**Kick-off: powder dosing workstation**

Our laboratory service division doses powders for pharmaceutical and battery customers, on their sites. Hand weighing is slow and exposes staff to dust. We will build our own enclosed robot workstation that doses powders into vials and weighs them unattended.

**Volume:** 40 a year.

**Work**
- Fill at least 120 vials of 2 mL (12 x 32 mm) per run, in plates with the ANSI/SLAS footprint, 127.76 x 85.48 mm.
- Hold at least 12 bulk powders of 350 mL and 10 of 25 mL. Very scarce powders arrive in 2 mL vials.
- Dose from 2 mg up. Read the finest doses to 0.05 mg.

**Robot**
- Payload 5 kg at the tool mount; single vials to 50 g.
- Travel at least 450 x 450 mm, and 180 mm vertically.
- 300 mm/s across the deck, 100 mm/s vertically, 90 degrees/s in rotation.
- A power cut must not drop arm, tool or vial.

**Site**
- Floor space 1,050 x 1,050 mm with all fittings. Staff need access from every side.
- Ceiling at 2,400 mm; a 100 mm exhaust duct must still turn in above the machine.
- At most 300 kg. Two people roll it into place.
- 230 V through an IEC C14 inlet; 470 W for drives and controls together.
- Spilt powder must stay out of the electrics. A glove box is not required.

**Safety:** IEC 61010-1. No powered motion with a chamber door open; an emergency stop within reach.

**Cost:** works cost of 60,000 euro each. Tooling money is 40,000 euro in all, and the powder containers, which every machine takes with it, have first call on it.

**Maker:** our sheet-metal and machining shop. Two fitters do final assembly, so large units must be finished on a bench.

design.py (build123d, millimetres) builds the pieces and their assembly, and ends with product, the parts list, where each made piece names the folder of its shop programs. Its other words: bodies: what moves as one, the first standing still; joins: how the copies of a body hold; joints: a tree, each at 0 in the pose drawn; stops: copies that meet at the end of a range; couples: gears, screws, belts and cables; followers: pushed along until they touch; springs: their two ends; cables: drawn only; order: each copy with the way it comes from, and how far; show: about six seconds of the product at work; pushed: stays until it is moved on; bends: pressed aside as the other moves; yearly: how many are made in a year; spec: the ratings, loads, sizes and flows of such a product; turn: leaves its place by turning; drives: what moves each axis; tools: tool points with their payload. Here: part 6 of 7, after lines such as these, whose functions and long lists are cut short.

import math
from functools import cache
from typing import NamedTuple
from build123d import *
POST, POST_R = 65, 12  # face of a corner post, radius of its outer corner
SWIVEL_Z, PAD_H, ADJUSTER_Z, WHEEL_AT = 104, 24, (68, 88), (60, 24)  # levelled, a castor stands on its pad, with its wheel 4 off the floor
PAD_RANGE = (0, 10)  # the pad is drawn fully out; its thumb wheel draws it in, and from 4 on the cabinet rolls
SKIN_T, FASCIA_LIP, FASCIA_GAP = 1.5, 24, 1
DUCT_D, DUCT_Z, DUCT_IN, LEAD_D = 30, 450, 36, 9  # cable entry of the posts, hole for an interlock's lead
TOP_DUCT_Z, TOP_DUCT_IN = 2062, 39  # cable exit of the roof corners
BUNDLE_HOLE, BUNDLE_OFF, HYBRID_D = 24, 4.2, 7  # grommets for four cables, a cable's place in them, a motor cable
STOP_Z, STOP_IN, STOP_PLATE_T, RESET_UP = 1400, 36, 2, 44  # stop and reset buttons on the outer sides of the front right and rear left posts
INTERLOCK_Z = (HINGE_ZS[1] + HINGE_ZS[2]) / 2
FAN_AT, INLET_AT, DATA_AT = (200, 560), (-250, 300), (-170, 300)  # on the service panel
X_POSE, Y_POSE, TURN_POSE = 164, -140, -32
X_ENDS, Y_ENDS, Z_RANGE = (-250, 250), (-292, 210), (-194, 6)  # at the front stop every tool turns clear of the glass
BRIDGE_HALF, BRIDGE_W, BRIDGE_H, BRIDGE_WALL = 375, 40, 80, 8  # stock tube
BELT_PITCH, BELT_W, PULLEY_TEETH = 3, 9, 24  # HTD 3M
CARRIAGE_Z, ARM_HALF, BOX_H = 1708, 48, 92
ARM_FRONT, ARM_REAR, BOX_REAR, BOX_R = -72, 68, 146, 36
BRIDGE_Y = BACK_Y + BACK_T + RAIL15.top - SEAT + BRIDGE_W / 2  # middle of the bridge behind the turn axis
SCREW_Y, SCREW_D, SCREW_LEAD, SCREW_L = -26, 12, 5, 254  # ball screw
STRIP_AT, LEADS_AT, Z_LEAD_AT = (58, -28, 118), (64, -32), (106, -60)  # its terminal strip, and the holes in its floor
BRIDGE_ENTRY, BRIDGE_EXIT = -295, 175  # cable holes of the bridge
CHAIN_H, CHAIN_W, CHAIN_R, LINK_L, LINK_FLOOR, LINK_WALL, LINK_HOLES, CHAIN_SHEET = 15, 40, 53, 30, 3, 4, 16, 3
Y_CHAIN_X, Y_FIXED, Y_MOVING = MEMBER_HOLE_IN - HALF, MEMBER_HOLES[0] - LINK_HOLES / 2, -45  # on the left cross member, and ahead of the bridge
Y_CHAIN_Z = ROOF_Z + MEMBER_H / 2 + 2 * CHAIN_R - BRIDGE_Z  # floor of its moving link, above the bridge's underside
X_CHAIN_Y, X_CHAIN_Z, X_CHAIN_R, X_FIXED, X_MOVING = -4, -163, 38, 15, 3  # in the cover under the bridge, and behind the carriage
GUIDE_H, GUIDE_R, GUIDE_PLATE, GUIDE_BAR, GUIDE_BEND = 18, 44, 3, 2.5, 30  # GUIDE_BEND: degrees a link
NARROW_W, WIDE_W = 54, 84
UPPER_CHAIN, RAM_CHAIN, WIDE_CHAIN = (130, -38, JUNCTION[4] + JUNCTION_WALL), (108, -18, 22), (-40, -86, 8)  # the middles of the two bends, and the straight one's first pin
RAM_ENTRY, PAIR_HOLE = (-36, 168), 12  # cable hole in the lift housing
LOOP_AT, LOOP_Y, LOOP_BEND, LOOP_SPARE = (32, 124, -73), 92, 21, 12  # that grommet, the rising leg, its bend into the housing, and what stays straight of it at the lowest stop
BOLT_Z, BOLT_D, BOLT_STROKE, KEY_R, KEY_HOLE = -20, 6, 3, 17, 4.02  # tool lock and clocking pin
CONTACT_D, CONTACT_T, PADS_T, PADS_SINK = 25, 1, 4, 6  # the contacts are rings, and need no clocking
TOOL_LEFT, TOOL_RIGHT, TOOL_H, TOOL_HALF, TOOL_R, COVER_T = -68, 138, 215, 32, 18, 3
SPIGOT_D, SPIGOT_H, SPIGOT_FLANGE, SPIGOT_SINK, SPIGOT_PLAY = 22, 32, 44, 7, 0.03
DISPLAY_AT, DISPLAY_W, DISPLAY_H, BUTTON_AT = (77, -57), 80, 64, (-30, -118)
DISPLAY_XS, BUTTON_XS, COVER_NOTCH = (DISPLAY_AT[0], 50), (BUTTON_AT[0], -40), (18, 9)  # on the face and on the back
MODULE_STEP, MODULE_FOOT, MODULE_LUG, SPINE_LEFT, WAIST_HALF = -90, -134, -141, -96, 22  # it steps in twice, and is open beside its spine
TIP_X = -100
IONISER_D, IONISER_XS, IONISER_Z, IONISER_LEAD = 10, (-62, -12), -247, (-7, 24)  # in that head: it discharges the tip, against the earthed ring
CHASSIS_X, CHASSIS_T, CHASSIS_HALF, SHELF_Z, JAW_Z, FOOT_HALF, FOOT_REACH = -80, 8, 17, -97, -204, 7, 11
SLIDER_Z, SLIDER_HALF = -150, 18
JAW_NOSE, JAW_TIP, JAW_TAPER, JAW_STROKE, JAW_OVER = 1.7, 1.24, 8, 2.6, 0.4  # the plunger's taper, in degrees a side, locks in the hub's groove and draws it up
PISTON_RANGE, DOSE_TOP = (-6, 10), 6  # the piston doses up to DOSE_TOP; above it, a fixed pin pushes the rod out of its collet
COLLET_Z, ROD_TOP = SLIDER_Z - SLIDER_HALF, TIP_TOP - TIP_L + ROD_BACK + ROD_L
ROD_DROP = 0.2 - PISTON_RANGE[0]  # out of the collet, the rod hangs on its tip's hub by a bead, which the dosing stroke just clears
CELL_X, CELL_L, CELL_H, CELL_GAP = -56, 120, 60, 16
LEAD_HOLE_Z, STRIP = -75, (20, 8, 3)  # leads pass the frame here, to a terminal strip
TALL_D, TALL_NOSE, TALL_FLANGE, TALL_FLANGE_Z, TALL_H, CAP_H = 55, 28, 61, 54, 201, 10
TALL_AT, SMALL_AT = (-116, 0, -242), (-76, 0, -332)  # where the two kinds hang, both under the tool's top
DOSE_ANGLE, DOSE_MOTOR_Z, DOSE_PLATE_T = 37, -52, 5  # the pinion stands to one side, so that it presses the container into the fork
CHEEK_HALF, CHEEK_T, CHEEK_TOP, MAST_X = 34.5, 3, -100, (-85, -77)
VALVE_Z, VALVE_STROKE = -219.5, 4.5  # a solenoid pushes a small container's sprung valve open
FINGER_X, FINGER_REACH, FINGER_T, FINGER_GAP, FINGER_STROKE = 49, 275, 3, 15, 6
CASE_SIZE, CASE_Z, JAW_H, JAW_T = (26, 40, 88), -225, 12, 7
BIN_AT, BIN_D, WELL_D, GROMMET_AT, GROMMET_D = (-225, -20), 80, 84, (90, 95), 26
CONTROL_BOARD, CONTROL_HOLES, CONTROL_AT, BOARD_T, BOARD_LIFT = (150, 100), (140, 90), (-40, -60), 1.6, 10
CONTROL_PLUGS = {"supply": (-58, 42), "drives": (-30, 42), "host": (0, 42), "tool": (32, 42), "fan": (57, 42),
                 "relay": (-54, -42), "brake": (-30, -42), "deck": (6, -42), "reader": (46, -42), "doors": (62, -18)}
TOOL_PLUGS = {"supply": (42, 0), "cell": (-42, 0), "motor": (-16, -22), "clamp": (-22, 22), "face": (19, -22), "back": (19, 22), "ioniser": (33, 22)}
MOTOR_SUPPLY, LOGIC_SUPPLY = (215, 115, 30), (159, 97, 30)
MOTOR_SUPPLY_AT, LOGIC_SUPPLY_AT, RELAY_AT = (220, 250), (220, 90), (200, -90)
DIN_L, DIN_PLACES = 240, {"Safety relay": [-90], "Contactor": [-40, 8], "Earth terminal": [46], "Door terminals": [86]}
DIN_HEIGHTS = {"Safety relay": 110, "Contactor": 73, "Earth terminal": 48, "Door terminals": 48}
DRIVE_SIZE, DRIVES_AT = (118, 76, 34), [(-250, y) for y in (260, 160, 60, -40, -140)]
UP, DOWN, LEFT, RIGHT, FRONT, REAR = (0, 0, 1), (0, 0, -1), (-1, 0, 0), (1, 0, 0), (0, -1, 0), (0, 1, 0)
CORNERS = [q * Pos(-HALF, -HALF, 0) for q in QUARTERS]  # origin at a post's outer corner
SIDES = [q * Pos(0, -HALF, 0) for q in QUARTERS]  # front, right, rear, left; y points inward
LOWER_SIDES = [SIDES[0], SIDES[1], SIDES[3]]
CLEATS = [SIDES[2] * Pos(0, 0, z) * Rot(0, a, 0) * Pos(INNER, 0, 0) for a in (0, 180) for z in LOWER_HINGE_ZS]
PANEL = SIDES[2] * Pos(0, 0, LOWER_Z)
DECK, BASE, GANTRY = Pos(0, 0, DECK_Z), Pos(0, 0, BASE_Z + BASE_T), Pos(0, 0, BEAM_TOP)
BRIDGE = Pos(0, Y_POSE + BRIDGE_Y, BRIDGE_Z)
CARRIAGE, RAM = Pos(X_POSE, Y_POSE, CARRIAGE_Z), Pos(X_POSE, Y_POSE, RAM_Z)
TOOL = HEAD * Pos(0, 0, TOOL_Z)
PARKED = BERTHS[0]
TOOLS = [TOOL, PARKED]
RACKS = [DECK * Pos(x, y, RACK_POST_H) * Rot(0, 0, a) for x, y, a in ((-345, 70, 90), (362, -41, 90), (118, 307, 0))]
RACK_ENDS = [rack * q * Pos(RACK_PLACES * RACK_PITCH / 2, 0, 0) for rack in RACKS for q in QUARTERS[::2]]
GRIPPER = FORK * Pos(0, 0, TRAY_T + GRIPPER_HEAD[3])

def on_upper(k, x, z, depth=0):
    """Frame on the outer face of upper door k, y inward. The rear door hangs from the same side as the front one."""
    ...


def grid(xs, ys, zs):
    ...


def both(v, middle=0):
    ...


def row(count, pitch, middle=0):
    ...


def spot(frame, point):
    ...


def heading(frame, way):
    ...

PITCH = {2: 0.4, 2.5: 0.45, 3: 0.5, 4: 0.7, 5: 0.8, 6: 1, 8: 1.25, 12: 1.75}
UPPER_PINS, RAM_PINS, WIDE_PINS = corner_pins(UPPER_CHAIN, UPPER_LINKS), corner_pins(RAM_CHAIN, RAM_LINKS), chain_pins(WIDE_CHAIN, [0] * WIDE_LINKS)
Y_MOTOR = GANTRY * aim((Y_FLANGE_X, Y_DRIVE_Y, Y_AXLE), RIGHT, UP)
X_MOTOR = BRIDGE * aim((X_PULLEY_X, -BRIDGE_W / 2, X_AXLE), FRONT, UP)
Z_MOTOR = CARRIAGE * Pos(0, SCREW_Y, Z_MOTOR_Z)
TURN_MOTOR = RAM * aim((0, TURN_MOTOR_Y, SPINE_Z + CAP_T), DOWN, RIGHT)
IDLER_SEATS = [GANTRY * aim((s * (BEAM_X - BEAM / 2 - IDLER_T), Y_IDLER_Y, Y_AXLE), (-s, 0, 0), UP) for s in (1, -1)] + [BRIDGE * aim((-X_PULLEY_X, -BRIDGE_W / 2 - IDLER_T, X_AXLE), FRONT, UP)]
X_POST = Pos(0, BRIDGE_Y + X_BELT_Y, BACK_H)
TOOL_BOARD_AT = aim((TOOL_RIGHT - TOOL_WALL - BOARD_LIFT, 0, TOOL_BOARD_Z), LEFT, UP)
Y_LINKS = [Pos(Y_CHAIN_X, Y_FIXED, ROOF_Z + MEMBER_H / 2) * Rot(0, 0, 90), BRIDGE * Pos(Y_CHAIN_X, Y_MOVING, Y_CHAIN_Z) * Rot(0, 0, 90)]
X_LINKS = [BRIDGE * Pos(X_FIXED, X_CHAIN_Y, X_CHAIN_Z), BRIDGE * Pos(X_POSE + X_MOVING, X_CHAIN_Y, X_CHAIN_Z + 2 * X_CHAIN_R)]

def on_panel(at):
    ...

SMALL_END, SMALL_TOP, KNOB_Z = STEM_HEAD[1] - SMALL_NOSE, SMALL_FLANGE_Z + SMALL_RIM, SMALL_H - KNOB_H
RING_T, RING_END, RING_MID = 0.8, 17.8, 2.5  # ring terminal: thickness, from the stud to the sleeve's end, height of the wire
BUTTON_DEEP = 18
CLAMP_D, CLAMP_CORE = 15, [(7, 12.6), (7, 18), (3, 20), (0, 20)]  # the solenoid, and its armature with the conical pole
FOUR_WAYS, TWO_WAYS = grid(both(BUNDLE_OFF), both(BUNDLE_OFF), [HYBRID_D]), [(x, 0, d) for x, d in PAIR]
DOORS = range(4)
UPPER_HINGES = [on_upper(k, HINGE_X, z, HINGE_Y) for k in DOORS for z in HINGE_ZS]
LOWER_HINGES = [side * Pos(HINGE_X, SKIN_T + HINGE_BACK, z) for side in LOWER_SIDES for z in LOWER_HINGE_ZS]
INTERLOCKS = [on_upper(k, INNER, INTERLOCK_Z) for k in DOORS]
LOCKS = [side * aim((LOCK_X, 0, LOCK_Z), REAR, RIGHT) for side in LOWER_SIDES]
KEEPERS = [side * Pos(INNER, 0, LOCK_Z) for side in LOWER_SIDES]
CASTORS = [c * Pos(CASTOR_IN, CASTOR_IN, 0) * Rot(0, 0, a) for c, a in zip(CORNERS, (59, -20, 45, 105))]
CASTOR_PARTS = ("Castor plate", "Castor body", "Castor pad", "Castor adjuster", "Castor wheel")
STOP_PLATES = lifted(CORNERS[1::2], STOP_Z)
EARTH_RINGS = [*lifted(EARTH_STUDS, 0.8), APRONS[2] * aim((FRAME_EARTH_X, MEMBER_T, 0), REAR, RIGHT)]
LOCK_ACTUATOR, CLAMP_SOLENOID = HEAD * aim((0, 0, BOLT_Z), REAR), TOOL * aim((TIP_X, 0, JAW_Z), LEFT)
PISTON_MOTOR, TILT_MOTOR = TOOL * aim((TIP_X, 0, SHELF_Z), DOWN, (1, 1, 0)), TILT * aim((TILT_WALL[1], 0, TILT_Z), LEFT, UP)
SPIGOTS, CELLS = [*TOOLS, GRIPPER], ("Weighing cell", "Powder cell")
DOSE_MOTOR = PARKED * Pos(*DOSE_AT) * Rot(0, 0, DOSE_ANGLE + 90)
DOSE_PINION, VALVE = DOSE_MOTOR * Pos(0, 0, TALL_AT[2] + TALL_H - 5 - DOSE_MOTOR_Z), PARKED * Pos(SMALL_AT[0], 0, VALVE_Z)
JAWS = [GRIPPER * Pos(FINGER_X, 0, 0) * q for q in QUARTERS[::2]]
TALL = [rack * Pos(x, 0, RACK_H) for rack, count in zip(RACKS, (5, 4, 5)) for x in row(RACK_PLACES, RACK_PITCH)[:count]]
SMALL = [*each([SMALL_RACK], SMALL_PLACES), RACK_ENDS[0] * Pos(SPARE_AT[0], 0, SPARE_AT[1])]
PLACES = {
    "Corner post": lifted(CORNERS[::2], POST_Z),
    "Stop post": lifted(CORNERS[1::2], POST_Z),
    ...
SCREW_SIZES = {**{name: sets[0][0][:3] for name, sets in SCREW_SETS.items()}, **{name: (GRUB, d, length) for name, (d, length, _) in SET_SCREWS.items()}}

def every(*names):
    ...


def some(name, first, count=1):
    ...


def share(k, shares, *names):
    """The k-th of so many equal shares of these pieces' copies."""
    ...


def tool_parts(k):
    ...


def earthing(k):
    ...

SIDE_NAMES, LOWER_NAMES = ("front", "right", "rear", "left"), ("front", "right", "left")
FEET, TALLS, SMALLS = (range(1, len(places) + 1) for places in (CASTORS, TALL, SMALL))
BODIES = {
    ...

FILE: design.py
    "carriage": [*every("X block", "Carriage plate", "X block screw", "Z block", "Z block screw", "Screw bracket", "Bracket screw", "Cap screw", "Bearing cap", "Screw bearing outer", "Z motor", "Motor standoff", "Carriage side",
                        "Side screw, thread lock", "Loop bracket", "Loop screw", "Carriage hood", "Hood side", "Hood screw, thread lock", "Chain shelf", "Shelf screw", "Wide chain", "Ram chain", "Upper chain", "Chain screw",
                        "Junction box", "Junction lid", "Junction screw, thread lock", "Lid screw", "Junction terminals", "Lead grommet", "Buffer"),
                 *share(2, 3, "Belt post", "Belt clamp", "Belt post screw", "Clamp screw"), "X chain bracket-1", *share(3, 4, "Chain sheet screw", "Chain link", "Link screw")],
    "ram": every("Ram", "Z rail", "Z rail screw", "Ram screw", "Nut holder", "Holder screw", "Ball nut", "Ball nut screw", "Ram plate", "Pillar", "Pillar screw", "Turn housing", "Turn bearing outer", "Bearing spacer",
                   "Bearing retainer", "Retainer screw", "Turn motor", "Turn motor screw", "Motor slide", "Slide screw", "Turn belt", "Lift housing", "Lift housing back", "Housing screw", "Housing grommet", "Ram stop"),
    "head": every("Turn shaft", "Turn bearing inner", "Shaft spacer", "Turn pulley", "Turn set screw", "Shaft lock nut", "Tool socket", "Socket screw", "Lock actuator", "Spring contacts"),
    "lock bolt": every("Lock bolt"),
    "tool": [*tool_parts(0), *every("Weigh chassis", "Module cover", "Module screw", "Piston rail", "Piston rail screw", "Piston motor", "Piston motor screw", "Clamp solenoid", "Glass tip",
                                    "Ioniser head", "Ioniser", "Head screw", "Ring clamp", "Ring screw", "Draught sleeve")],
    "piston": every("Piston block", "Piston slider", "Slider screw", "Piston nut", "Rod collet"),
    "rod": every("Glass piston"),
    "piston rotor": every("Piston screw"),
    "clamp plunger": every("Clamp plunger"),
    **{f"dosing screw {k}": [f"Container cap-{k}", f"Dosing screw-{k}"] for k in TALLS},
    **{f"container valve {k}": [f"Valve stem-{k}", f"Valve knob-{k}"] for k in SMALLS},
    **{f"castor {part} {k}": [f"Castor {part}-{k}"] for k in FEET for part in ("body", "wheel", "adjuster", "pad")},
    "dosing rotor": every("Dosing motor shaft", "Dosing pinion", "Dosing set screw"),
    "valve plunger": every("Valve plunger"),
    **{f"{side} jaw": share(k, 2, "Gripper jaw", "Gripper finger", "Finger screw") for k, side in enumerate(("rear", "front"))},
    "Y rotor": [*every("Y motor shaft", "Y coupling", "Cross shaft", "Shaft bearing inner"), *some("Drive pulley", 0, 2), *some("Pulley set screw", 0, 2), *some("Coupling set screw", 0, 2)],
    "right idler": ["Idler pulley-1"], "left idler": ["Idler pulley-2"], "X idler": ["Idler pulley-3"],
    "X rotor": ["X motor shaft-1", "Drive pulley-3", "Pulley set screw-3"],
    "Z rotor": [*every("Z motor shaft", "Z coupling", "Ball screw", "Screw bearing inner", "Screw lock nut"), *some("Coupling set screw", 2, 2)],
    "turn rotor": every("Turn motor shaft", "Turn pinion", "Pinion set screw"),
    "cradle": every("Tilt motor shaft", "Vial cradle", "Cradle set screw", "Source vial"),
    **{f"{side} door": [*share(k, 4, "Upper door", "Pane", "Hinge disc", "Catch disc", "Catch magnet", "Top disc screw", "Interlock actuator", "Upper pull", "Door seal", "Door lip"), *some("Hinge leaf", 3 * k, 3), *some("Disc screw", 3 * k, 3), *some("Disc screw", 12 + k)]
       for k, side in enumerate(SIDE_NAMES)},
    **{f"{side} base door": [*share(k, 3, "Lower door", "Door stud", "Stud nut", "Lower pull", "Lock housing", "Lock nut"), *some("Hinge leaf", 12 + 2 * k, 2), *earthing(k), f"Earth stud-{k + 1}"] for k, side in enumerate(LOWER_NAMES)},
    **{f"{side} lock": share(k, 3, "Lock insert", "Lock tongue") for k, side in enumerate(LOWER_NAMES)},
}


def joint(name, kind, on, moves, frame, way=UP, ends=None, **more):
    return {"name": name, "type": kind, "on": on, "moves": moves, "at": list(frame.position), "axis": list(heading(frame, way)), **({"range": list(ends)} if ends else {}), **more}


PAD_LEAD = PITCH[12] / 360  # mm of a castor's pad for a degree of its thumb wheel


def castor_joints(k, at):
    body, thread = f"castor body {k}", [f"Castor adjuster-{k}", f"Castor pad-{k}"]
    return [joint(f"castor swivel {k}", "hinge", "frame", body, at * Pos(0, 0, SWIVEL_Z)),
            joint(f"castor wheel {k}", "hinge", body, f"castor wheel {k}", at * Pos(WHEEL_AT[0], 0, WHEEL_AT[1]), REAR),
            joint(f"castor adjuster {k}", "hinge", body, f"castor adjuster {k}", at * Pos(0, 0, ADJUSTER_Z[0]), DOWN, holds_by=thread),
            joint(f"castor level {k}", "slide", body, f"castor pad {k}", at * Pos(0, 0, PAD_H), UP, PAD_RANGE, holds_by=thread)]


Y_RANGE, X_RANGE = [y - Y_POSE for y in Y_ENDS], [x - X_POSE for x in X_ENDS]

# The ranges are those between the stops, where arm and tools are clear of posts and glass. A coupled tool hangs lower than the tall containers, the parked tools
# and the door pulls: the controller steers it round them. It also stops the lift when the tool's cell reads 2 N less than its empty module weighs, or reaches its range
JOINTS = [
    joint("Y", "slide", "frame", "bridge", BRIDGE, REAR, Y_RANGE),
    joint("X", "slide", "bridge", "carriage", CARRIAGE * X_POST, RIGHT, X_RANGE),
    joint("Z", "slide", "carriage", "ram", CARRIAGE, UP, Z_RANGE),
    joint("turn", "hinge", "ram", "head", RAM, UP, (-180 - TURN_POSE, 180 - TURN_POSE)),
    joint("tool lock", "slide", "head", "lock bolt", LOCK_ACTUATOR, UP, (0, BOLT_STROKE)),
    joint("tool change", "slide", "head", "tool", TOOL, DOWN, (0, SPIGOT_H + 8), comes_out=True, after={"tool lock": BOLT_STROKE}, holds_by=["Lock bolt-1", "Tool spigot-1"]),
    joint("piston", "slide", "tool", "piston", TOOL * Pos(TIP_X, 0, SLIDER_Z), UP, PISTON_RANGE),
    joint("rod", "slide", "piston", "rod", TOOL * Pos(TIP_X, 0, ROD_TOP), DOWN, (0, ROD_DROP), holds_by=["Glass piston-1", "Rod collet-1"]),
    joint("tip clamp", "slide", "tool", "clamp plunger", CLAMP_SOLENOID, UP, (-JAW_OVER, JAW_STROKE)),
    joint("dosing", "hinge", "frame", "dosing rotor", DOSE_MOTOR),  # the parked tool is empty; in its fork, a container's cap meshes with this pinion, 1 to 3
    *[joint(f"dosing screw {k}", "hinge", "frame", f"dosing screw {k}", at * Pos(0, 0, TALL_H), lifts_off=True) for k, at in zip(TALLS, TALL)],
    *[joint(f"container valve {k}", "slide", "frame", f"container valve {k}", at * Pos(0, 0, KNOB_Z), DOWN, (0, VALVE_STROKE)) for k, at in zip(SMALLS, SMALL)],
    *[castor for k, at in zip(FEET, CASTORS) for castor in castor_joints(k, at)],
    joint("dosing valve", "slide", "frame", "valve plunger", VALVE, DOWN, (0, VALVE_STROKE)),
    *[joint(name, "slide", "frame", body, jaw * Pos(0, 0, CASE_Z), FRONT, (0, FINGER_STROKE)) for name, body, jaw in zip(("grip", "second jaw"), ("rear jaw", "front jaw"), JAWS)],
    joint("rack tilt", "hinge", "frame", "cradle", TILT_MOTOR, DOWN, (0, 45)),
    joint("Y rotor", "hinge", "frame", "Y rotor", Y_MOTOR),
    joint("right idler", "hinge", "frame", "right idler", IDLER_SEATS[0], DOWN),
    joint("left idler", "hinge", "frame", "left idler", IDLER_SEATS[1]),
    joint("X rotor", "hinge", "bridge", "X rotor", X_MOTOR),
    joint("X idler", "hinge", "bridge", "X idler", IDLER_SEATS[2]),
    joint("Z rotor", "hinge", "carriage", "Z rotor", Z_MOTOR),
    joint("turn rotor", "hinge", "ram", "turn rotor", TURN_MOTOR, DOWN),
    joint("piston rotor", "hinge", "tool", "piston rotor", PISTON_MOTOR, DOWN),
    *[joint(f"{side} door", "hinge", "frame", f"{side} door", UPPER_HINGES[3 * k], DOWN, (0, 90)) for k, side in enumerate(SIDE_NAMES)],
    *[joint(f"{side} base door", "hinge", "frame", f"{side} base door", LOWER_HINGES[2 * k], DOWN, (0, 90), after={f"{side} lock": 90}) for k, side in enumerate(LOWER_NAMES)],
    *[joint(f"{side} lock", "hinge", f"{side} base door", f"{side} lock", LOCKS[k], UP, (0, 90), holds_by=[f"Lock insert-{k + 1}", f"Lock housing-{k + 1}"]) for k, side in enumerate(LOWER_NAMES)],
]
PER_MM = 360 / (PULLEY_TEETH * BELT_PITCH)  # degrees of a pulley for 1 mm of belt
COUPLES = [
    {"follows": "Y rotor", "drive": "Y", "ratio": -PER_MM, "between": ["Drive pulley-1", "Belt clamp-1"], "belt": "Y belt-1"},
    {"follows": "right idler", "drive": "Y rotor", "between": ["Idler pulley-1", "Drive pulley-1"], "belt": "Y belt-1"},
    {"follows": "left idler", "drive": "Y rotor", "between": ["Idler pulley-2", "Drive pulley-2"], "belt": "Y belt-2"},
    {"follows": "X rotor", "drive": "X", "ratio": PER_MM, "between": ["Drive pulley-3", "Belt clamp-3"], "belt": "X belt-1"},
    {"follows": "X idler", "drive": "X rotor", "between": ["Idler pulley-3", "Drive pulley-3"], "belt": "X belt-1"},
    {"follows": "Z rotor", "drive": "Z", "ratio": -360 / SCREW_LEAD, "between": ["Ball screw-1", "Ball nut-1"], "unit": True},
    {"follows": "turn rotor", "drive": "turn", "between": ["Turn pinion-1", "Turn pulley-1"], "belt": "Turn belt-1"},
    {"follows": "piston rotor", "drive": "piston", "ratio": -360, "between": ["Piston screw-1", "Piston nut-1"], "unit": True},
    *[{"follows": f"castor adjuster {k}", "drive": f"castor level {k}", "ratio": 1 / PAD_LEAD, "between": [f"Castor adjuster-{k}", f"Castor pad-{k}"], "unit": True} for k in FEET],
    {"follows": "second jaw", "drive": "grip", "ratio": 1, "between": ["Gripper jaw-2", "Gripper jaw-1"], "unit": True},
]
STOPS = [
    *[{"joint": "Y", "at": at, "between": ["Bridge end-2", f"Stop sleeve-{k}"]} for at, k in zip(Y_RANGE, (3, 4))],
    *[{"joint": "X", "at": at, "between": ["Carriage plate-1", f"Stop sleeve-{k}"]} for at, k in zip(X_RANGE, (5, 6))],
    {"joint": "Z", "at": Z_RANGE[0], "between": ["Nut holder-1", "Buffer-1"]},
    {"joint": "Z", "at": Z_RANGE[1], "between": ["Ram stop-1", "Buffer-3"]},
    {"joint": "tool lock", "at": 0, "between": ["Lock bolt-1", "Tool spigot-1"]},
    {"joint": "rod", "at": ROD_DROP, "between": ["Glass piston-1", "Glass tip-1"]},
    *[{"joint": f"container valve {k}", "at": at, "between": pair} for k in SMALLS for at, pair in ((0, [f"Valve stem-{k}", f"Small container-{k}"]), (VALVE_STROKE, [f"Valve knob-{k}", f"Small cap-{k}"]))],
    *[{"joint": f"castor level {k}", "at": PAD_RANGE[1], "between": [f"Castor pad-{k}", f"Castor body-{k}"]} for k in FEET],
    *[{"joint": f"{side} door", "at": at, "between": pair} for k, side in enumerate(SIDE_NAMES)
      for at, pair in ((0, [f"Interlock actuator-{k + 1}", f"Door interlock-{k + 1}"]), (90, [f"Hinge leaf-{3 * k + 1}", f"Hinge bracket-{3 * k + 1}"]))],
    *[{"joint": f"{side} base door", "at": at, "between": pair} for k, side in enumerate(LOWER_NAMES)
      for at, pair in ((0, [f"Lower door-{k + 1}", f"Lock keeper-{k + 1}"]), (90, [f"Hinge leaf-{13 + 2 * k}", f"Hinge bracket-{13 + 2 * k}"]))],
]


def pairs(first, second, how):
    """Joins two lists of copies; the shorter one is shared out evenly."""
    return [[a, second[k * len(second) // len(first)], how] for k, a in enumerate(first)]


JOINS = [
    *pairs(every("Pane"), every("Upper door"), "glue"),  # elastic silicone bond
    *pairs(every("Post cover", "Stop post cover", "Roof corner cover"), every("Corner post", "Stop post", "Roof corner"), "glue"),  # acrylic bonding tape
    *pairs(every("Upper pull"), every("Upper door"), "glue"),  # the hand presses it against the door
    *pairs(every("Interlock actuator"), every("Upper door"), "glue"),  # structural adhesive over its whole back, so that it can't be taken off to defeat the lock
    *pairs(every("Lower pull"), every("Lower door"), "snap"),
    *pairs(every("Door stud"), every("Lower door"), "weld"),
    *pairs(every("Earth stud"), every("Lower door", "Service panel"), "weld"),
    *pairs(every("Door seal"), every("Upper door"), "glue"), *pairs(every("Door lip"), every("Upper door"), "glue"), *pairs(every("Deck joint"), every("Deck"), "glue"),
    *pairs(every(*DIN_PLACES), every("Mounting rail"), "snap"),
    *pairs(every("Grommet", "Reader grommet"), every("Deck"), "snap"), *pairs(every("Bridge grommet"), every("Bridge"), "snap"), ["Housing grommet-1", "Lift housing back-1", "snap"],
    ["Bin well-1", "Deck-1", "glue"], ["Tip bin-1", "Bin well-1", "rests"],
    *pairs(every("Post grommet"), ["Corner post-1", "Stop post-1", "Corner post-2", "Stop post-2"], "snap"), *pairs(every("Roof grommet"), some("Roof corner", 2, 2), "snap"),
    *pairs(every("Roof plug"), some("Roof corner", 0, 2) + every("Roof corner"), "snap"), *pairs(every("Post plug"), ["Corner post-1", "Stop post-1", "Stop post-2"], "snap"),
    ["Lead grommet-1", "Loop bracket-1", "snap"], ["Probe grommet-1", "Stop post-2", "snap"],
    *pairs(every("Shaft bearing inner"), every("Cross shaft"), "press"),  # a push fit on the h9 bar, fixed with retaining compound
    ["Shaft bearing outer-2", "Shaft bracket-1", "press"], *pairs(every("Bridge dowel"), ["Bridge end-2"], "press"),
    ["Junction terminals-1", "Junction box-1", "glue"], *pairs(every("Lead terminal"), ["Tool frame-1", "Weigh chassis-1", "Tool frame-2", "Container holder-1"], "glue"),
    *pairs(every("Contact pads"), every("Tool spigot"), "glue"), *pairs(every("Clocking pin"), every("Tool spigot"), "press"), *pairs(every("Dock pin"), every("Tool dock", "Tip tool dock", "Gripper fork", "Gripper fork"), "press"),
    *pairs(every("Display")[::2], every("Tool cover"), "glue"), *pairs(every("Display")[1::2], every("Tool back"), "glue"),
    ["Vibrator-1", "Tilt frame-1", "glue"], ["Valve solenoid-1", "Container holder-1", "glue"],
    *pairs(every("Container shield"), every("Container holder"), "glue"),  # acrylic bonding tape
    ["Ioniser-1", "Ioniser head-1", "glue"], ["Draught sleeve-1", "Ring clamp-1", "clamp"], ["Spare holder-1", "Container rack-1", "glue"],  # gap-filling epoxy
    *[[copy, f"Container rack-{k}", "press"] for copy, k in zip(every("Rack plug"), (1, 2, 2, 3, 3))],
    *pairs(every("Dosing screw"), every("Container cap"), "press"), *pairs(every("Small cap"), every("Small container"), "press"),
    ["Tool frame-2", "Tool dock-1", "rests"], ["Gripper head-1", "Gripper fork-1", "rests"],
    *[[copy, f"Container rack-{k}", "rests"] for copy, k in zip(every("Tall container"), [1] * 5 + [2] * 4 + [3] * 5)],
    *pairs(every("Small container")[:-1], every("Small rack"), "rests"), [every("Small container")[-1], "Spare holder-1", "rests"],
    *pairs(every("Vial tray"), every("Plate carrier"), "rests"), *pairs(every("Target vial")[1:], ["Vial tray-1"], "rests"), *pairs(every("Tip box"), every("Store carrier"), "rests"),
    *pairs(every("Large tip", "Medium tip", "Small tip"), every("Tip magazine"), "rests"),
    ["Draught shield-1", "Deck balance-1", "rests"], ["Target vial-1", "Deck balance-1", "rests"], ["Source vial-1", "Vial cradle-1", "rests"],
]


# ---------------------------------------------------------------- order of assembly
def put(copies, way=UP, travel=150, frame=Location(), **more):
    return [{"put": every(copies) if isinstance(copies, str) and copies[0] != "@" else [copies] if isinstance(copies, str) else copies, "from": list(heading(frame, way)), "travel": travel, **more}]


def thread_in(copies, *moves, frame=Location()):
    """A way in of several straight moves, from the copy's place outward."""
    return [{"put": copies, "path": [list(heading(frame, move)) for move in moves]}]


def along_own(copies, sign=1, travel=40):
    """Each copy comes in along its own z; those that point alike go in one step."""
    ways = {}
    for copy in every(copies) if isinstance(copies, str) else copies:
        name, _, number = copy.rpartition("-")
        ways.setdefault(heading(PLACES[name][int(number) - 1], (0, 0, sign)), []).append(copy)
    return [{"put": group, "from": list(way), "travel": travel} for way, group in ways.items()]


def drive(copies, *then, frame=Location(), **more):
    """Screws come in along their axes; then lists the moves that lead on from there to the open."""
    name = copies if isinstance(copies, str) else copies[0].rpartition("-")[0]
    steps = along_own(copies, 1, SCREW_SIZES[name][2] + 12)
    if then:
        steps = [{"put": s["put"], "path": [[s["travel"] * v for v in s["from"]], *[list(heading(frame, move)) for move in then]]} for s in steps]
    return [{**step, **more} for step in steps]


def group(name, *steps):
    return [{"group": name, "steps": [step for part in steps for step in part]}]


def wind(name):
    return [{"put": [copy], "in_place": "wound"} for copy in every(name)]


def clad(name):
    return [step for copy, at in zip(every(name), PLACES[name]) for step in thread_in([copy], (-70, -70, 0), frame=at)]


def members(ring, name="Cross member", screws="Member screw"):
    return [step for k, side in enumerate(SIDES) for step in put(some(name, 4 * ring + k), FRONT, 80, side) + drive(some(screws, 16 * ring + 4 * k, 4), (0, 70, 0), frame=side)]


def earth(k):
    return [step for copy in earthing(k) for step in along_own([copy], 1, 20)]


def chain_sheet(sheet, link, screws, *moves):
    return [*group(sheet.lower(), put(sheet), put(some("Chain link", link), UP, 20), drive(some("Link screw", 2 * link, 2))), *thread_in([f"@{sheet.lower()}"], *moves), *drive(some("Chain sheet screw", *screws))]


def weighing_tool(k, *module):
    tool, own = TOOLS[k], lambda *names: share(k, 2, *names)
    return group(
        f"tool {k + 1}", put(own("Tool frame")),
        put(share(k, 3, "Tool spigot"), UP, 60), drive(share(k, 3, "Spigot screw")), put(share(k, 3, "Clocking pin"), UP, 50), put(share(k, 3, "Contact pads"), UP, 20),
        group(f"tool board {k + 1}", put(own("Tool board")), put(share(k + 1, 3, "Board standoff"), RIGHT, 20, tool), drive(share(k + 1, 3, "Board screw"))),
        put(f"@tool board {k + 1}", FRONT, 80, tool), drive(own("Tool board screw")),
        put(CELLS[k], FRONT, 80, tool), drive(own("Cell screw")), put(own("Cell spacer"), LEFT, 30, tool), put(some("Lead terminal", 2 * k), LEFT, 30, tool), *module,
        *[group(f"{face} {k + 1}", put(own(cover)), put(some("Display", 2 * k + n), (0, -s, 0), 20, tool), put(some("Tool button", 2 * k + n), (0, s, 0), 25, tool), along_own(some("Button nut", 2 * k + n)))
          + put(f"@{face} {k + 1}", (0, s, 0), 40, tool)
          for n, (face, cover, s) in enumerate((("face", "Tool cover", -1), ("back", "Tool back", 1)))],
        drive(own("Cover screw")))


def tall_container(k):
    return [*group(f"tall container {k}", put([f"Tall container-{k}"]), group(f"dosing screw {k}", put([f"Dosing screw-{k}"]), put([f"Container cap-{k}"], UP, 20)), put(f"@dosing screw {k}", UP, 240)),
            *put(f"@tall container {k}", UP, 40)]


def small_container(k):
    return [*group(f"small container {k}", put([f"Small container-{k}"]), put([f"Small cap-{k}"], UP, 12), put([f"Valve stem-{k}"], DOWN, 140), put([f"Valve spring-{k}"], UP, 22), put([f"Valve knob-{k}"], UP, 12)),
            *put(f"@small container {k}", UP, 34)]


def upper_door(k):
    face, own = on_upper(k, 0, 0), lambda *names: share(k, 4, *names)
    return [*group(f"door {k + 1}", put(own("Upper door")), put(own("Pane"), REAR, 30, face), put(own("Upper pull"), REAR, 30, face), put(own("Catch disc"), FRONT, 20, face),
                   put(own("Catch magnet", "Interlock actuator"), REAR, 30, face), put(own("Door lip"), REAR, 30, face), put(own("Door seal"), REAR, 30, face), drive(some("Disc screw", 12 + k)), drive(own("Top disc screw"))),
            *put(f"@door {k + 1}", FRONT, 80, face), *put(own("Hinge disc"), FRONT, 20, face),
            *drive(some("Disc screw", 3 * k), (0, 100, 0), (0, 0, 250 if k == 2 else -250), frame=face), *drive(some("Disc screw", 3 * k + 1, 2), (0, 180, 0), (120, 0, 0), frame=face)]


def lower_door(k):
    side, own = LOWER_SIDES[k], lambda *names: share(k, 3, *names)
    return [*group(f"base door {k + 1}", put(own("Lower door")), put([*own("Door stud"), f"Earth stud-{k + 1}"], REAR, 20, side), earth(k), put(own("Lower pull"), FRONT, 30, side), put(own("Lock housing", "Lock insert"), FRONT, 40, side), put(own("Lock nut"), REAR, 40, side)),
            *put(f"@base door {k + 1}", FRONT, 80, side), *put(own("Stud nut"), REAR, 150, side), *put(own("Lock tongue"), REAR, 150, side)]


ORDER = [step for part in [
    put(every("Corner post", "Stop post")), clad("Post cover"), clad("Stop post cover"), along_own("Post grommet", -1, 20), along_own("Post plug", -1, 20), along_own("Probe grommet", -1, 20),
    *[group(f"stop plate {k + 1}", put(some("Stop plate", k)), put(some("Stop button", k) + some("Reset button", k), FRONT, 30, at), put([f"Stop button nut-{k + 1}", f"Button nut-{k + 5}"], REAR, 30, at),
            put(some("Stop contacts", k), REAR, 30, at)) + put(f"@stop plate {k + 1}", FRONT, 60, at) for k, at in enumerate(STOP_PLATES)],
    drive("Stop plate screw"), put("Foot plate", DOWN, 30), drive("Foot screw"),
    *[put(share(k, 4, *CASTOR_PARTS), DOWN, 30) for k in range(4)],
    members(0),
    group("electrics", put("Electrics plate"), put(every("Motor supply", "Logic supply", "Stepper drive", "Mounting rail"), UP, 50), drive("Supply screw, thread lock"), drive("Drive screw"), drive("Mounting rail screw"),
          put(every(*DIN_PLACES), UP, 30), put(some("Board standoff", 0, 4), UP, 20), drive("Standoff screw"), put("Controller board", UP, 40), drive(some("Board screw", 0, 4))),
    put("@electrics", UP, 1900), drive("Base screw"),
    members(0, "Apron", "Apron screw"), drive("Earth bolt"), earth(4),
    members(1), put("Deck", UP, 1100), drive("Deck screw"), put(every("Grommet", "Reader grommet", "Bin well")), put("Tip bin"),
    [{"put": [copy], "in_place": "poured"} for copy in every("Deck joint")],
    put(every("Rack post", "Low post", "Short post", "Dock column", "Carrier spacer"), UP, 30), drive("Deck post screw", (0, 0, -350)),
    put(every("Small rack", "Tool dock", "Tip tool dock", "Gripper fork", "Plate carrier", "Store carrier", "Reader housing", "Tip magazine", "Rubber mount"), UP, 300),
    put("Dock pin", UP, 30), drive("Tray screw", (0, 0, 400)), drive("Block screw", (0, 0, 40)), drive("Carrier screw"), drive("Store screw"), drive("Reader foot screw"), drive("Magazine screw, thread lock"), put("Tip sensor"), drive("Sensor screw"),
    *[group(f"rack {k + 1}", put(some("Container rack", k)), *[put([end], RIGHT, 20, at) for end, at in zip(every("Spare holder", "Rack plug")[2 * k:2 * k + 2], RACK_ENDS[2 * k:])]) + put(f"@rack {k + 1}", UP, 300) for k in range(len(RACKS))],
    drive("Rack screw"), *[small_container(k) for k in SMALLS],
    put("Barcode reader", UP, 200), drive("Reader screw"), put("Reader lid"), drive("Reader lid screw"),
    group("balance", put("Balance plate"), put("Deck balance"), drive("Balance screw"), put("Draught shield")), put("@balance"),
    group("tilt rack", put("Tilt frame"), put("Vibrator", FRONT, 50), put(every("Tilt motor", "Tilt motor shaft"), RIGHT, 50), drive("Tilt motor screw"), put("Vial cradle", LEFT, 60), drive("Cradle set screw")),
    put("@tilt rack"), drive("Mount screw"),

    put("Roof corner", UP, 30), clad("Roof corner cover"), along_own("Roof grommet", -1, 20), along_own("Roof plug", -1, 20), members(2),
    put("Right beam", DOWN, 100), drive(some("Beam screw", 4, 4)),
    group("Y drive", put("Y motor bracket"), put(every("Y motor", "Y motor shaft"), LEFT, 50), drive(some("Motor screw", 0, 4)), put(["Drive pulley-1"], RIGHT, 60), put("Y coupling", LEFT, 30), put("Cross shaft", LEFT, 30),
          drive(some("Coupling set screw", 0, 2)), group("shaft bracket", put("Shaft bracket"), put(share(1, 2, "Shaft bearing inner", "Shaft bearing outer"), RIGHT, 20)), put("@shaft bracket", LEFT, 70),
          put(["Drive pulley-2"], LEFT, 60), drive(some("Pulley set screw", 0, 2))),
    put("@Y drive", DOWN, 100), drive(some("Y bracket screw", 0, 2)),
    group("left beam", put("Left beam"), put(share(0, 2, "Shaft bearing inner", "Shaft bearing outer"), RIGHT, 20), drive("Bearing screw")),
    thread_in(["@left beam"], (-9.6, 0, 0), (0, 0, -100)), drive(some("Beam screw", 0, 4)), drive(some("Y bracket screw", 2, 2)),
    put("Y rail", UP, 250), drive("Y rail screw"), thread_in(every("Y block"), (0, -275, 0), (0, 0, 250)), put(some("Stop sleeve", 0, 4), UP, 250), put(some("Stop pin", 0, 4), UP, 250),
    along_own("Y idler plate"), drive("Y idler screw"), along_own(some("Idler pulley", 0, 2)), along_own(some("Idler pin", 0, 2)),
    put("Bridge end", UP, 250), drive("Y block screw"), put("Bridge dowel", UP, 250), put(some("Belt post", 0, 2), DOWN, 80), drive(some("Belt post screw", 0, 4), (0, 0, -100)), wind("Y belt"),
    thread_in(["Belt clamp-1"], (0, 0, -4), (-60, 0, 0)), thread_in(["Belt clamp-2"], (0, 0, -4), (60, 0, 0)), drive(some("Clamp screw", 0, 8), (0, 0, -100)),
    put("Drip tray", DOWN, 60), drive("Drip tray screw"),
    group("bridge", put("Bridge"), along_own("Bridge grommet", -1, 20), put("X rail", FRONT, 30), drive("X rail screw"), put("X block", RIGHT, 250), put(some("Stop sleeve", 4, 2), FRONT, 30), put(some("Stop pin", 4, 2), FRONT, 50),
          put(every("X motor plate", "X idler plate"), FRONT, 30), drive("X plate screw"), drive("X idler screw"), along_own(["Idler pulley-3"]), along_own(["Idler pin-3"])),
    put("@bridge", UP, 250), drive("Bridge screw"),
    put(every("X motor", "X motor shaft"), REAR, 60), drive(some("Motor screw", 4, 4)), put(["Drive pulley-3"], FRONT, 40), drive(["Pulley set screw-3"]),
    put("Carriage plate", FRONT, 60), drive("X block screw"), put(["Buffer-3"], DOWN, 30), put(["Belt post-3"], UP, 100), drive(some("Belt post screw", 4, 2)), wind("X belt"),
    thread_in(["Belt clamp-3"], (0, 0, 4), (0, -60, 0)), drive(some("Clamp screw", 8, 4)),
    put(["Chain link-1"], UP, 200), drive(some("Link screw", 0, 2)),
    chain_sheet("Y chain bracket", 1, (0, 2), (0, 100, 0)), chain_sheet("X chain bracket", 3, (6, 2), (0, 100, 0)),
    group("ram", put("Turn housing"), put(["Turn bearing outer-1", "Turn bearing inner-1"], UP, 40), put(every("Bearing spacer", "Shaft spacer"), UP, 40), put(["Turn bearing outer-2", "Turn bearing inner-2"], UP, 40),
          put("Bearing retainer", UP, 20), drive("Retainer screw"), put("Turn shaft", DOWN, 80), put("Turn pulley", UP, 50), put("Shaft lock nut", UP, 30), drive("Turn set screw"), wind("Turn belt"), put("Pillar", UP, 50),
          group("ram plate", put("Ram plate"), put("Ram", UP, 30), drive("Ram screw")), put("@ram plate", UP, 60), drive("Pillar screw"),
          group("turn drive", put("Motor slide"), put(every("Turn motor", "Turn motor shaft"), UP, 50), drive("Turn motor screw"), put("Turn pinion", DOWN, 30), drive("Pinion set screw")),
          thread_in(["@turn drive"], (0, 3, 0), (0, 0, 60)), drive("Slide screw"), put("Z rail", REAR, 30), drive("Z rail screw"), put("Z block", UP, 400), put("Ram stop", REAR, 30),
          put("Lift housing", FRONT, 90), put("Lift housing back", REAR, 90), drive("Housing screw"), put("Housing grommet", REAR, 20), put("Spring contacts", DOWN, 20),
          put("Tool socket", DOWN, 30), drive("Socket screw")),
    thread_in(["@ram"], (0, -3, 0), (0, 0, -30), (0, -120, 0)), drive("Z block screw"),
    group("Z drive", put("Screw bracket"), *[put([f"Screw bearing outer-{k}", f"Screw bearing inner-{k}"], UP, 30) for k in (1, 2)], put("Bearing cap", UP, 20), put(every("Ball screw", "Ball nut"), UP, 60),
          put("Screw lock nut", DOWN, 40), put("Z coupling", DOWN, 30), group("Z motor", put(every("Z motor", "Z motor shaft")), put("Motor standoff", UP, 30)), put("@Z motor", DOWN, 60), drive("Cap screw"),
          drive(some("Coupling set screw", 2, 2)), put(some("Buffer", 0, 2), UP, 30)),
    put("@Z drive", FRONT, 120), drive("Bracket screw"), put("Nut holder", UP, 80), drive("Holder screw"), drive("Ball nut screw"),
    chain_sheet("Bridge cover", 2, (2, 4), (0, 6, 0), (0, 0, -60), (0, 100, 0)),
    put(["Carriage side-1"], RIGHT, 70), put(["Carriage side-2"], LEFT, 70), drive("Side screw, thread lock"), put("Chain shelf", FRONT, 140), drive("Shelf screw"),
    put(every("Wide chain", "Ram chain"), UP, 100), drive(some("Chain screw", 0, 4), (0, 0, 100)), put("Hood side", RIGHT, 40), thread_in(every("Carriage hood"), (-130, 0, 0), (0, -60, 0)), drive("Hood screw, thread lock"),
    group("loop bracket", put("Loop bracket"), put("Lead grommet", UP, 12)), put("@loop bracket", DOWN, 70), drive("Loop screw"),
    put("Junction box", RIGHT, 60), drive("Junction screw, thread lock", (110, 0, 0)), thread_in(every("Junction terminals"), (0, 0, 44), (0, -150, 0)),
    thread_in(every("Upper chain"), (0, 0, 2), (50, -50, 0), (0, 0, -200)), drive(some("Chain screw", 4, 2), (0, 0, 50)),
    put("Junction lid", UP, 30), drive("Lid screw"),

    weighing_tool(0, group("tip module", put("Weigh chassis"), put(every("Piston rail", "Piston block"), LEFT, 50, TOOL),
                           drive(some("Piston rail screw", 0, 2), aside={"Piston block-1": [0, 0, 8]}), drive(some("Piston rail screw", 2, 2), aside={"Piston block-1": [0, 0, -8]}),
                           group("slider", put("Piston slider"), put("Piston nut", UP, 20), put("Rod collet", DOWN, 20)), put("@slider", LEFT, 50, TOOL), drive("Slider screw"),
                           put(every("Piston motor", "Piston screw"), UP, 70), put("Piston motor screw", DOWN, 130), put(every("Clamp solenoid", "Clamp plunger"), LEFT, 30, TOOL), put(["Lead terminal-2"], UP, 30)),
                  put("@tip module", LEFT, 30, TOOL), drive(some("Chassis screw", 0, 4)), put("Module cover", LEFT, 80, TOOL), drive("Module screw"),
                  group("ioniser", put("Ioniser head"), put("Ioniser", LEFT, 60, TOOL), put("Ring clamp", LEFT, 40, TOOL), put("Draught sleeve", UP, 30), drive("Ring screw")),
                  put("@ioniser", DOWN, 30), drive("Head screw"), put("Glass piston", DOWN, 120),
                  put("Glass tip", DOWN, 100, aside={"Clamp plunger-1": list(heading(CLAMP_SOLENOID, (0, 0, JAW_STROKE)))})),
    thread_in(["@tool 1"], (0, 0, -35), (-60, -150, 0)), put(every("Lock actuator", "Lock bolt"), UP, 45, LOCK_ACTUATOR),  # the lock is set against a seated tool
    weighing_tool(1, group("powder module", put("Container holder"), put(every("Valve solenoid", "Valve plunger"), DOWN, 70), put(["Lead terminal-4"], RIGHT, 30, PARKED),
                           thread_in(every("Dosing motor", "Dosing motor shaft"), (0, 0, -3), (40, 0, 0), frame=PARKED * Rot(0, 0, DOSE_ANGLE)), drive("Dosing motor screw")),
                  put("@powder module", LEFT, 30, PARKED), drive(some("Chassis screw", 4, 4)),
                  put("Dosing pinion", UP, 60), drive("Dosing set screw"), put(["Container shield-1"], FRONT, 20, PARKED), put(["Container shield-2"], REAR, 20, PARKED)),
    thread_in(["@tool 2"], (0, 0, 110), (-100, -230, 0)),
    group("gripper", put("Gripper head"), put(["Tool spigot-3"], UP, 30), drive(some("Spigot screw", 8, 4)), put(["Clocking pin-3"], UP, 50), put(["Contact pads-3"], UP, 20), put("Gripper arm", DOWN, 30), drive("Arm screw"),
          put(every("Gripper case", "Gripper jaw"), RIGHT, 40, GRIPPER), drive("Case screw"), put("Gripper finger", DOWN, 60), drive("Finger screw")),
    thread_in(["@gripper"], (0, 0, 8), (50, 0, 0), (0, 0, 290), frame=GRIPPER),
    *[put(name, UP, 60) for name in ("Vial tray", "Source vial", "Target vial", "Large tip", "Medium tip", "Small tip", "Tip box")],
    *[tall_container(k) for k in TALLS],
    group("probe", put("Probe block"), put("Climate probe", DOWN, 20)), put("@probe", FRONT, 40), drive("Probe screw"),

    *[put(some("Fascia", k), FRONT, 60, side) + drive(share(k, 4, "Fascia screw"), (0, 110, 0), frame=side) for k, side in enumerate(SIDES)],
    *[put([f"Hinge bracket-{k + 1}", f"Hinge leaf-{k + 1}"], FRONT, 70, at) + drive(some("Hinge screw", 2 * k, 2), (80, 0, 0), frame=at) for k, at in enumerate(PLACES["Hinge leaf"])],
    *[put(some("Door interlock", k), FRONT, 70, at) + drive(some("Interlock screw", 2 * k, 2)) for k, at in enumerate(INTERLOCKS)],
    *[put(some("Lock keeper", k), FRONT, 70, at) + drive(some("Keeper screw", 2 * k, 2), (-40, 0, 0), frame=at) for k, at in enumerate(KEEPERS)],
    *[put(some("Panel cleat", k), FRONT, 70, at) + drive(some("Cleat screw", 2 * k, 2), (-40, 0, 0), frame=at) for k, at in enumerate(CLEATS)],
    *[upper_door(k) for k in DOORS], *[lower_door(k) for k in range(3)],
    group("service panel", put("Service panel"), put(["Earth stud-4"], FRONT, 20), earth(3), put(every("Fan", "Mains inlet"), FRONT, 40), drive("Fan screw"), drive("Inlet screw"), put("Data socket", REAR, 40), put("Data socket nut", FRONT, 40)),
    put("@service panel", REAR, 90), drive("Panel screw"),
    group("roof", put("Roof"), put(every("Exhaust collar", "Gas inlet"), UP, 40), drive("Collar screw"), put("Gas inlet nut", DOWN, 30)), put("@roof", UP, 40), drive("Roof screw"),
] for step in part]


# ---------------------------------------------------------------- cables
# Rails
#   230 V, 6.3 A fuse and switch in the inlet: to the logic supply, and through two contactors in series to the motor supply;
#     its earth goes to the earth terminal, and from there to both supplies, frame, service panel and each base door: 8 of its 10 ways
#   48 V, 6.7 A, motor supply: straight to the five drives, which its soft start charges
#   24 V, 6.5 A, logic supply: safety relay with the contactors' coils (0.4 A), and controller board, which feeds fan, door locks, balance, reader, sensors and the safe 24 V (3 A at most)
#   safe 24 V, through a contact of the safety relay: brake, tool lock and vibrator; and the tools, by a soft-start switch that is off while a tool is changed
#   5 V, 1 A, a converter on each board: controller, bus drivers, displays
# Loads
#   Y motor 2.8 A and encoder: drive 1, hybrid cable up the rear right post
#   X motor 2.8 A and encoder: drive 2, hybrid cable up the rear left post, Y chain, bridge
#   Z motor 2 A, encoder and brake 0.2 A: drive 3 and the controller's brake output, hybrid cable by both chains and the junction box
#   turn motor 2 A and encoder: drive 4, hybrid cable by both chains, the junction box and the ram loop
#   tool lock 0.15 A, with its release input and locked signal, tool supply and bus: controller, tool cable the same way and down the hollow shaft; the lift waits for that signal
#   piston or dosing motor 0.6 A and encoder, tip clamp or valve solenoid 1 A in pulses: tool board, and across the cell by slack flexes between two terminal strips
#   cell, displays, buttons and ioniser 0.04 A: tool board, short leads; gripper 0.4 A: its own driver, on the tool supply and bus
#   tilt motor 0.7 A and encoder: drive 5; balance and tip sensor: controller; vibrator: the controller's output on the safe 24 V; all through the deck's grommet
#   barcode reader and fan: controller; climate probe 0.02 A: the reader's 24 V and bus, up the rear left post; host computer: data socket
#   four door locks, 0.25 A each: the controller's door output, by the door terminals; it frees them once the axes stand
#   two stop buttons and four door interlocks, in series: two channels of the safety relay, which drops both contactors and the safe 24 V, so that every drive is dead
#     and the brake falls in; either reset button restarts it, if the contactors' mirror contacts are shut
# Each motor's power and encoder cores are drawn as one cable, and plugs are left out
WORLD = Location()


def cable(d, *legs, finish="black rubber"):
    """Straight runs joined by bends of 3.5 diameters, or of a corner's fourth number. A leg is a body, a frame, and the corners in that frame."""
    corners = [(body, Vector(spot(frame, p[:3]))) for body, frame, *points in legs for p in points]
    radii = [sum(p[3:]) or 3.5 * d for _, _, *points in legs for p in points]
    ways = [(b - a).normalized() for (_, a), (_, b) in zip(corners, corners[1:])]
    through = [(*corners[0], ways[0])]
    for (body, p), radius, before, after in zip(corners[1:], radii[1:], ways, ways[1:]):
        setback = radius * math.tan(math.radians(before.get_angle(after)) / 2)
        through += [(body, p - before * setback, before), (body, p + after * setback, after)]
    through.append((*corners[-1], ways[-1]))
    through = [through[0], *[b for a, b in zip(through, through[1:]) if (b[1] - a[1]).length > 0.5]]
    return {"d": d, "finish": finish, "through": [[body, [round(v, 2) for v in p], [round(v, 4) for v in way]] for body, p, way in through]}


def beside(offset, *legs):
    """The same legs, moved aside for one cable of a bundle."""
    return [(body, frame * Pos(*offset), *points) for body, frame, *points in legs]


def twin(offset, *legs):
    """The two single wires of a coil or a button, one on each side of the way."""
    return [cable(1, *beside([s * v for v in offset], *legs), finish=f"{colour} rubber") for s, colour in ((-1, "red"), (1, "black"))]


def rise(point, z):
    return [point, (*point[:2], z)]


def hop(d, start, end, z, **more):
    return cable(d, ("frame", WORLD, *rise(start, z), *rise(end, z)[::-1]), **more)


def plug(name, side=0):
    x, y = CONTROL_PLUGS[name]
    return spot(BASE * Pos(*CONTROL_AT, BOARD_LIFT), (x + side, y, BOARD_T))


def drive_plug(k, x, y=0):
    return spot(BASE * Pos(*DRIVES_AT[k], 0), (x, y, DRIVE_SIZE[2]))


def supply_terminal(at, size, y):
    return spot(BASE * Pos(*at, 0), (7 - size[0] / 2, y, 18))


def rail_terminal(name, x, y, k=0):
    return spot(PLACES[name][k], (x, y, DIN_HEIGHTS[name]))


def relay_terminal(x, y):
    return rail_terminal("Safety relay", x, y)


def earth_way(k):
    """Each protective conductor has a way of its own."""
    return rail_terminal("Earth terminal", *grid(both(6), row(5, -10), [0])[k][:2])


def to_panel(d, start, at, end, **more):
    x, y, z = spot(PANEL * on_panel(at), end)
    return cable(d, ("frame", WORLD, *rise(start, z), (x, y - 50, z), (x, y, z)), **more)


def up_post(k, start, top, offset=(0, 0, 0), riser=22):
    """From a terminal in the base into corner post k, and up inside it."""
    return [("frame", WORLD, *rise(start, DUCT_Z + offset[2])), *beside(offset, ("frame", CORNERS[k], (130, DUCT_IN, DUCT_Z), (riser, DUCT_IN, DUCT_Z), (riser, DUCT_IN, top)))]


def chain(bodies, links, back, lane):
    """Round an energy chain's loop, from its fixed link to its moving one, which can go so far back."""
    ahead, _, height = (links[0].inverse() * links[1]).position
    apex = ahead + back / 2 - LINK_L / 2 - 3 - height / 2
    mouth = (-LINK_L / 2, lane, CHAIN_H / 2)
    return [(bodies[0], links[0], mouth, *[(apex, lane, CHAIN_H / 2 + z, height / 2) for z in (0, height)]), (bodies[1], links[1], mouth)]


Y_CHAIN, X_CHAIN = (("frame", "bridge"), Y_LINKS, Y_RANGE[0]), (("bridge", "carriage"), X_LINKS, X_RANGE[0])


def lane(offset):
    """Where a cable of the bundle lies in a chain, in which all four run side by side."""
    return (offset[0] + 2 * offset[1]) / BUNDLE_OFF * (HYBRID_D + 0.5) / 2


def y_loop(start, offset):
    """Up the rear left post, along the cross member, through the Y chain and down into the bridge."""
    top, side = Y_CHAIN_Z + CHAIN_H / 2, lane(offset)
    x, y, z = heading(CORNERS[3], offset)
    return [*up_post(3, start, TOP_DUCT_Z - 60, offset, 24), *beside(offset, ("frame", CORNERS[3], (24, TOP_DUCT_IN, TOP_DUCT_Z), (POST + 25, TOP_DUCT_IN, TOP_DUCT_Z))),
            ("frame", Y_LINKS[0], (130, -side, CHAIN_H / 2)), *chain(*Y_CHAIN, -side),
            ("bridge", BRIDGE, (Y_CHAIN_X + side, 8 - side, top), *grid([BRIDGE_ENTRY + x], [y], (top, BRIDGE_H / 2 + z)))]

def x_loop(offset):
    """Out of the bridge's underside, down behind the X chain and through it, over the cover's wall, and round the upper chain into the junction box."""
    side, (x, y, z) = lane(offset), heading(CORNERS[3], offset)
    right, front, middle, high = UPPER_PINS[-1].X, UPPER_PINS[0].Y, UPPER_CHAIN[2] + NARROW_W / 2 + side, (CARRIAGE.inverse() * X_LINKS[1]).position.Z + CHAIN_H / 2
    return [("bridge", BRIDGE, *grid([BRIDGE_EXIT + x], [y], (BRIDGE_H / 2 + z, -17)), *grid([BRIDGE_EXIT + x], [28 + y], (-34, X_CHAIN_Z + CHAIN_H / 2))),
            ("bridge", X_LINKS[0], (55, side, CHAIN_H / 2)), *chain(*X_CHAIN, side),
            ("carriage", CARRIAGE, (right + side - 12, BRIDGE_Y + X_CHAIN_Y + side, high), (right + side - 6, 58, high), (right, 28, middle), (right, front, middle, GUIDE_R - 1),
             (STRIP_AT[0] + 4, front, middle), (STRIP_AT[0] + 4, STRIP_Y, middle))]


def ram_loop(lift):
    """From the junction box round the ram chain, behind the bridge's cover and down the carriage's rear to the loop bracket, which grips it; then round the hanging U into the lift housing."""
    (x, z), rear, over, turn = RAM_ENTRY, BOX_REAR - 8, BOX_H + 8, LOOP_AT[2] + LOOP_BEND + 8
    radius = math.dist(LOOP_AT[:2], (x, LOOP_Y)) / 2
    right, front, middle = RAM_PINS[-1].X, RAM_PINS[0].Y, RAM_CHAIN[2] + NARROW_W / 2
    bottom = z - LOOP_BEND - LOOP_SPARE + Z_RANGE[0] / 2 - radius
    return beside((0, lift, lift), ("carriage", CARRIAGE, (*LEADS_AT, STRIP_AT[2] - lift), (*LEADS_AT, 92), (LEADS_AT[0] - 8, front, middle), (right - lift, front, middle, GUIDE_R - 1),
                                    (right - lift, rear, middle), (70, rear, over), (x + 2, rear - 9, over),
                                    (x, LOOP_AT[1], turn, 2 * LOOP_BEND), (*LOOP_AT[:2], turn), (*LOOP_AT[:2], LOOP_AT[2] - 10)),
                  ("ram", RAM, (*LOOP_AT[:2], bottom, radius), (x, LOOP_Y, bottom, radius), (x, LOOP_Y, z, LOOP_BEND)))


def interlock_lead(k, post, wall):
    """To door interlock k, through one of the inner walls of its post."""
    out = [(22, DUCT_IN, INTERLOCK_Z), (POST, DUCT_IN, INTERLOCK_Z)] if wall == 0 else [(DUCT_IN, 22, INTERLOCK_Z), (DUCT_IN, POST, INTERLOCK_Z)]
    return cable(4, *up_post(post, rail_terminal("Door terminals", row(4, 9)[k], -20), INTERLOCK_Z - 200, (0, 0, 8 - 16 * wall), 47), ("frame", CORNERS[post], (*out[0][:2], INTERLOCK_Z - 100), *out), finish="yellow rubber")


def earth_wire(k):
    """From the earth terminal to ring k; a door's wire hangs in a loop at its hinge."""
    ring, body = EARTH_RINGS[k], f"{LOWER_NAMES[k]} base door" if k < len(LOWER_NAMES) else "frame"
    return cable(3, ("frame", WORLD, *rise(earth_way(5 + k), 400)), ("frame", ring, (50, 0, 140), (120, 0, 140)), (body, ring, (120, 0, RING_MID), (RING_END, 0, RING_MID)), finish="green rubber")


def to_deck(start, offset, *points):
    x, y = GROMMET_AT[0] + offset[0], GROMMET_AT[1] + offset[1]
    return ("frame", WORLD, *rise(start, 520), (x, y, 620)), ("frame", DECK, (x, y, points[0][2]), *points)


def tool_leads(body, tool):
    """From the contact pads to the board, and from there to cell, displays and buttons."""
    def socket(name, x, side=0):
        point = spot(TOOL_BOARD_AT, (TOOL_PLUGS[name][0] + side, TOOL_PLUGS[name][1], BOARD_T))
        return [point, (x, *point[1:])]

    leads = [cable(4, (body, tool, *socket("supply", 96), (96, 0, -40), (0, 0, -40), (0, 0, SPIGOT_H - PADS_SINK))), cable(3, (body, tool, *socket("cell", CELL_X + CELL_L)))]
    for name in ("face", "back"):
        ends = socket(name, 100, 3), socket(name, 90, -2)
        s = math.copysign(1, ends[0][0][1])
        display, button = DISPLAY_XS[s > 0] + 23, BUTTON_XS[s > 0]
        leads += [cable(3, (body, tool, *ends[0], (100, s * 12, -100), (display, s * 12, DISPLAY_AT[1]), (display, s * (TOOL_HALF - 7), DISPLAY_AT[1]))),
                  *twin((0, 0, 1), (body, tool, *ends[1], (button + 30, s * 6, BUTTON_AT[1]), (button, s * 6, BUTTON_AT[1]), (button, s * (TOOL_HALF + COVER_T - BUTTON_DEEP), BUTTON_AT[1])))]
    # Two flexes, 0.1 thick, cross the cell in slack loops, so that they put no varying force on it
    near, far, crest = TOOL_LEFT - STRIP[2] / 2, MAST_X[1] + STRIP[2] / 2, LEAD_HOLE_Z + 19
    landing = SHELF_Z + STRIP[2] if body == "tool" else CHEEK_TOP + 8 + STRIP[1] / 2
    leads += [cable(3, (body, tool, *socket("motor", 74), (74, -2, LEAD_HOLE_Z), (TOOL_LEFT, -2, LEAD_HOLE_Z))),
              *twin((0, 0.6, 1), (body, tool, *socket("clamp", 80), (80, 2.5, LEAD_HOLE_Z), (TOOL_LEFT, 2.5, LEAD_HOLE_Z))),
              *[cable(0.1, (body, tool, (near, y, LEAD_HOLE_Z + STRIP[1] / 2), (near, y, crest, 2.5), (far, y, crest, 2.5), (far, y, landing)), finish="#c8781e plastic") for y in both(4)]]
    if body == "tool":
        return [*leads, cable(3, (body, tool, (-79, -5, landing), (-79, -5, -80), (TIP_X + 9, -5, -80))),
                *twin((0.6, 0, 0.6), (body, tool, (far, 10, landing - 1.5), (far, 20, landing - 1.5), *grid([SPINE_LEFT + 8], [20], (landing - 1.5, JAW_Z + 14)), (SPINE_LEFT + 2, 14, JAW_Z + 14), (TIP_X - 20, 14, JAW_Z + 14),
                                      (TIP_X - 20, 14, JAW_Z), (TIP_X - 20, CLAMP_D / 2, JAW_Z))),
                cable(2, (body, tool, *socket("ioniser", 84), (70, IONISER_LEAD[1], -135), (*IONISER_LEAD, -135), (*IONISER_LEAD, -TOOL_H - 6), (IONISER_LEAD[0] + 3, 0, IONISER_Z + 4), (IONISER_XS[1], 0, IONISER_Z)))]
    return [*leads, cable(3, (body, tool, (far, 8, landing - 2), (far, 18.5, landing - 2))),
            *twin((0.6, 0, 0.6), (body, tool, (far, -12, landing - 4), (far, -38, landing - 4), *grid([SMALL_AT[0]], (-38, -5), [VALVE_Z + 20])))]


STRIP_Y, BUNDLE = STRIP_AT[1] - 10, [(a, b, a * b / BUNDLE_OFF) for a, b, _ in FOUR_WAYS]
CABLES = [
    to_panel(6, rail_terminal("Contactor", 0, 20), INLET_AT, (6, 55, 10)),
    hop(6, rail_terminal("Contactor", 0, -20), rail_terminal("Contactor", 0, -20, 1), 300),
    hop(6, rail_terminal("Contactor", 0, 20, 1), supply_terminal(MOTOR_SUPPLY_AT, MOTOR_SUPPLY, 35), 300),
    hop(3, earth_way(1), supply_terminal(MOTOR_SUPPLY_AT, MOTOR_SUPPLY, 20), 280, finish="green rubber"),
    hop(3, earth_way(2), supply_terminal(LOGIC_SUPPLY_AT, LOGIC_SUPPLY, 15), 270, finish="green rubber"),
    *[hop(4, relay_terminal(14, 25 - 12 * k), rail_terminal("Contactor", -15, 8, k), 325 + 10 * k) for k in range(2)],
    to_panel(6, supply_terminal(LOGIC_SUPPLY_AT, LOGIC_SUPPLY, 30), INLET_AT, (6, 55, -10)),
    to_panel(3, earth_way(0), INLET_AT, (-8, 55, 0), finish="green rubber"),
    *[earth_wire(k) for k in range(len(EARTH_RINGS))],
    hop(5, supply_terminal(MOTOR_SUPPLY_AT, MOTOR_SUPPLY, -35), drive_plug(4, 35, -25), 290),
    hop(4, supply_terminal(LOGIC_SUPPLY_AT, LOGIC_SUPPLY, -30), relay_terminal(4, 40), 320),
    hop(4, supply_terminal(LOGIC_SUPPLY_AT, LOGIC_SUPPLY, -15), plug("supply"), 250),
    *[hop(5, drive_plug(k + 1, 35, 25), drive_plug(k, 35, -25), 245) for k in range(4)],
    hop(4, plug("drives"), drive_plug(4, 10, -25), 262),
    *[hop(4, drive_plug(k + 1, 10, 25), drive_plug(k, 10, -25), 240) for k in range(4)],
    hop(3, plug("relay"), relay_terminal(-14, -25), 315),
    hop(4, plug("doors"), rail_terminal("Door terminals", 10, 20), 350),
    hop(4, relay_terminal(0, -40), rail_terminal("Door terminals", -10, 20), 340, finish="yellow rubber"),
    hop(3, plug("brake"), drive_plug(2, -12), 275),
    to_panel(5, plug("host"), DATA_AT, (0, 24, 0), finish="grey rubber"),
    to_panel(3, plug("fan"), FAN_AT, (0, SKIN_T + 25, 0)),
    *[interlock_lead(k, post, wall) for k, (post, wall) in enumerate(((1, 1), (2, 1), (2, 0), (0, 1)))],
    cable(4, *up_post(1, relay_terminal(14, -25), STOP_Z - 200, (0, -9, 0), 30), ("frame", STOP_PLATES[0], *grid([STOP_IN], [18], (-80, -10))), finish="yellow rubber"),
    cable(4, ("frame", WORLD, *rise(rail_terminal("Door terminals", 18, 20), DUCT_Z - 20)),  # it passes under the arm's cables, and rises beside them
          ("frame", CORNERS[3], (200, DUCT_IN - 10, DUCT_Z - 20), (140, DUCT_IN - 10, DUCT_Z), *grid([30], [DUCT_IN - 10], (DUCT_Z, STOP_Z - 200))),
          ("frame", STOP_PLATES[1], *grid([STOP_IN], [18], (-80, -10))), finish="yellow rubber"),
    *[wire for plate in STOP_PLATES for wire in twin((1, 0, 0), ("frame", plate, *grid([STOP_IN], [22], (10, RESET_UP)), (STOP_IN, BUTTON_DEEP - STOP_PLATE_T, RESET_UP)))],
    *[cable(LINK_WALL, *chain(*which, side), finish="black plastic") for which in (Y_CHAIN, X_CHAIN) for side in both((CHAIN_W - LINK_WALL) / 2)],
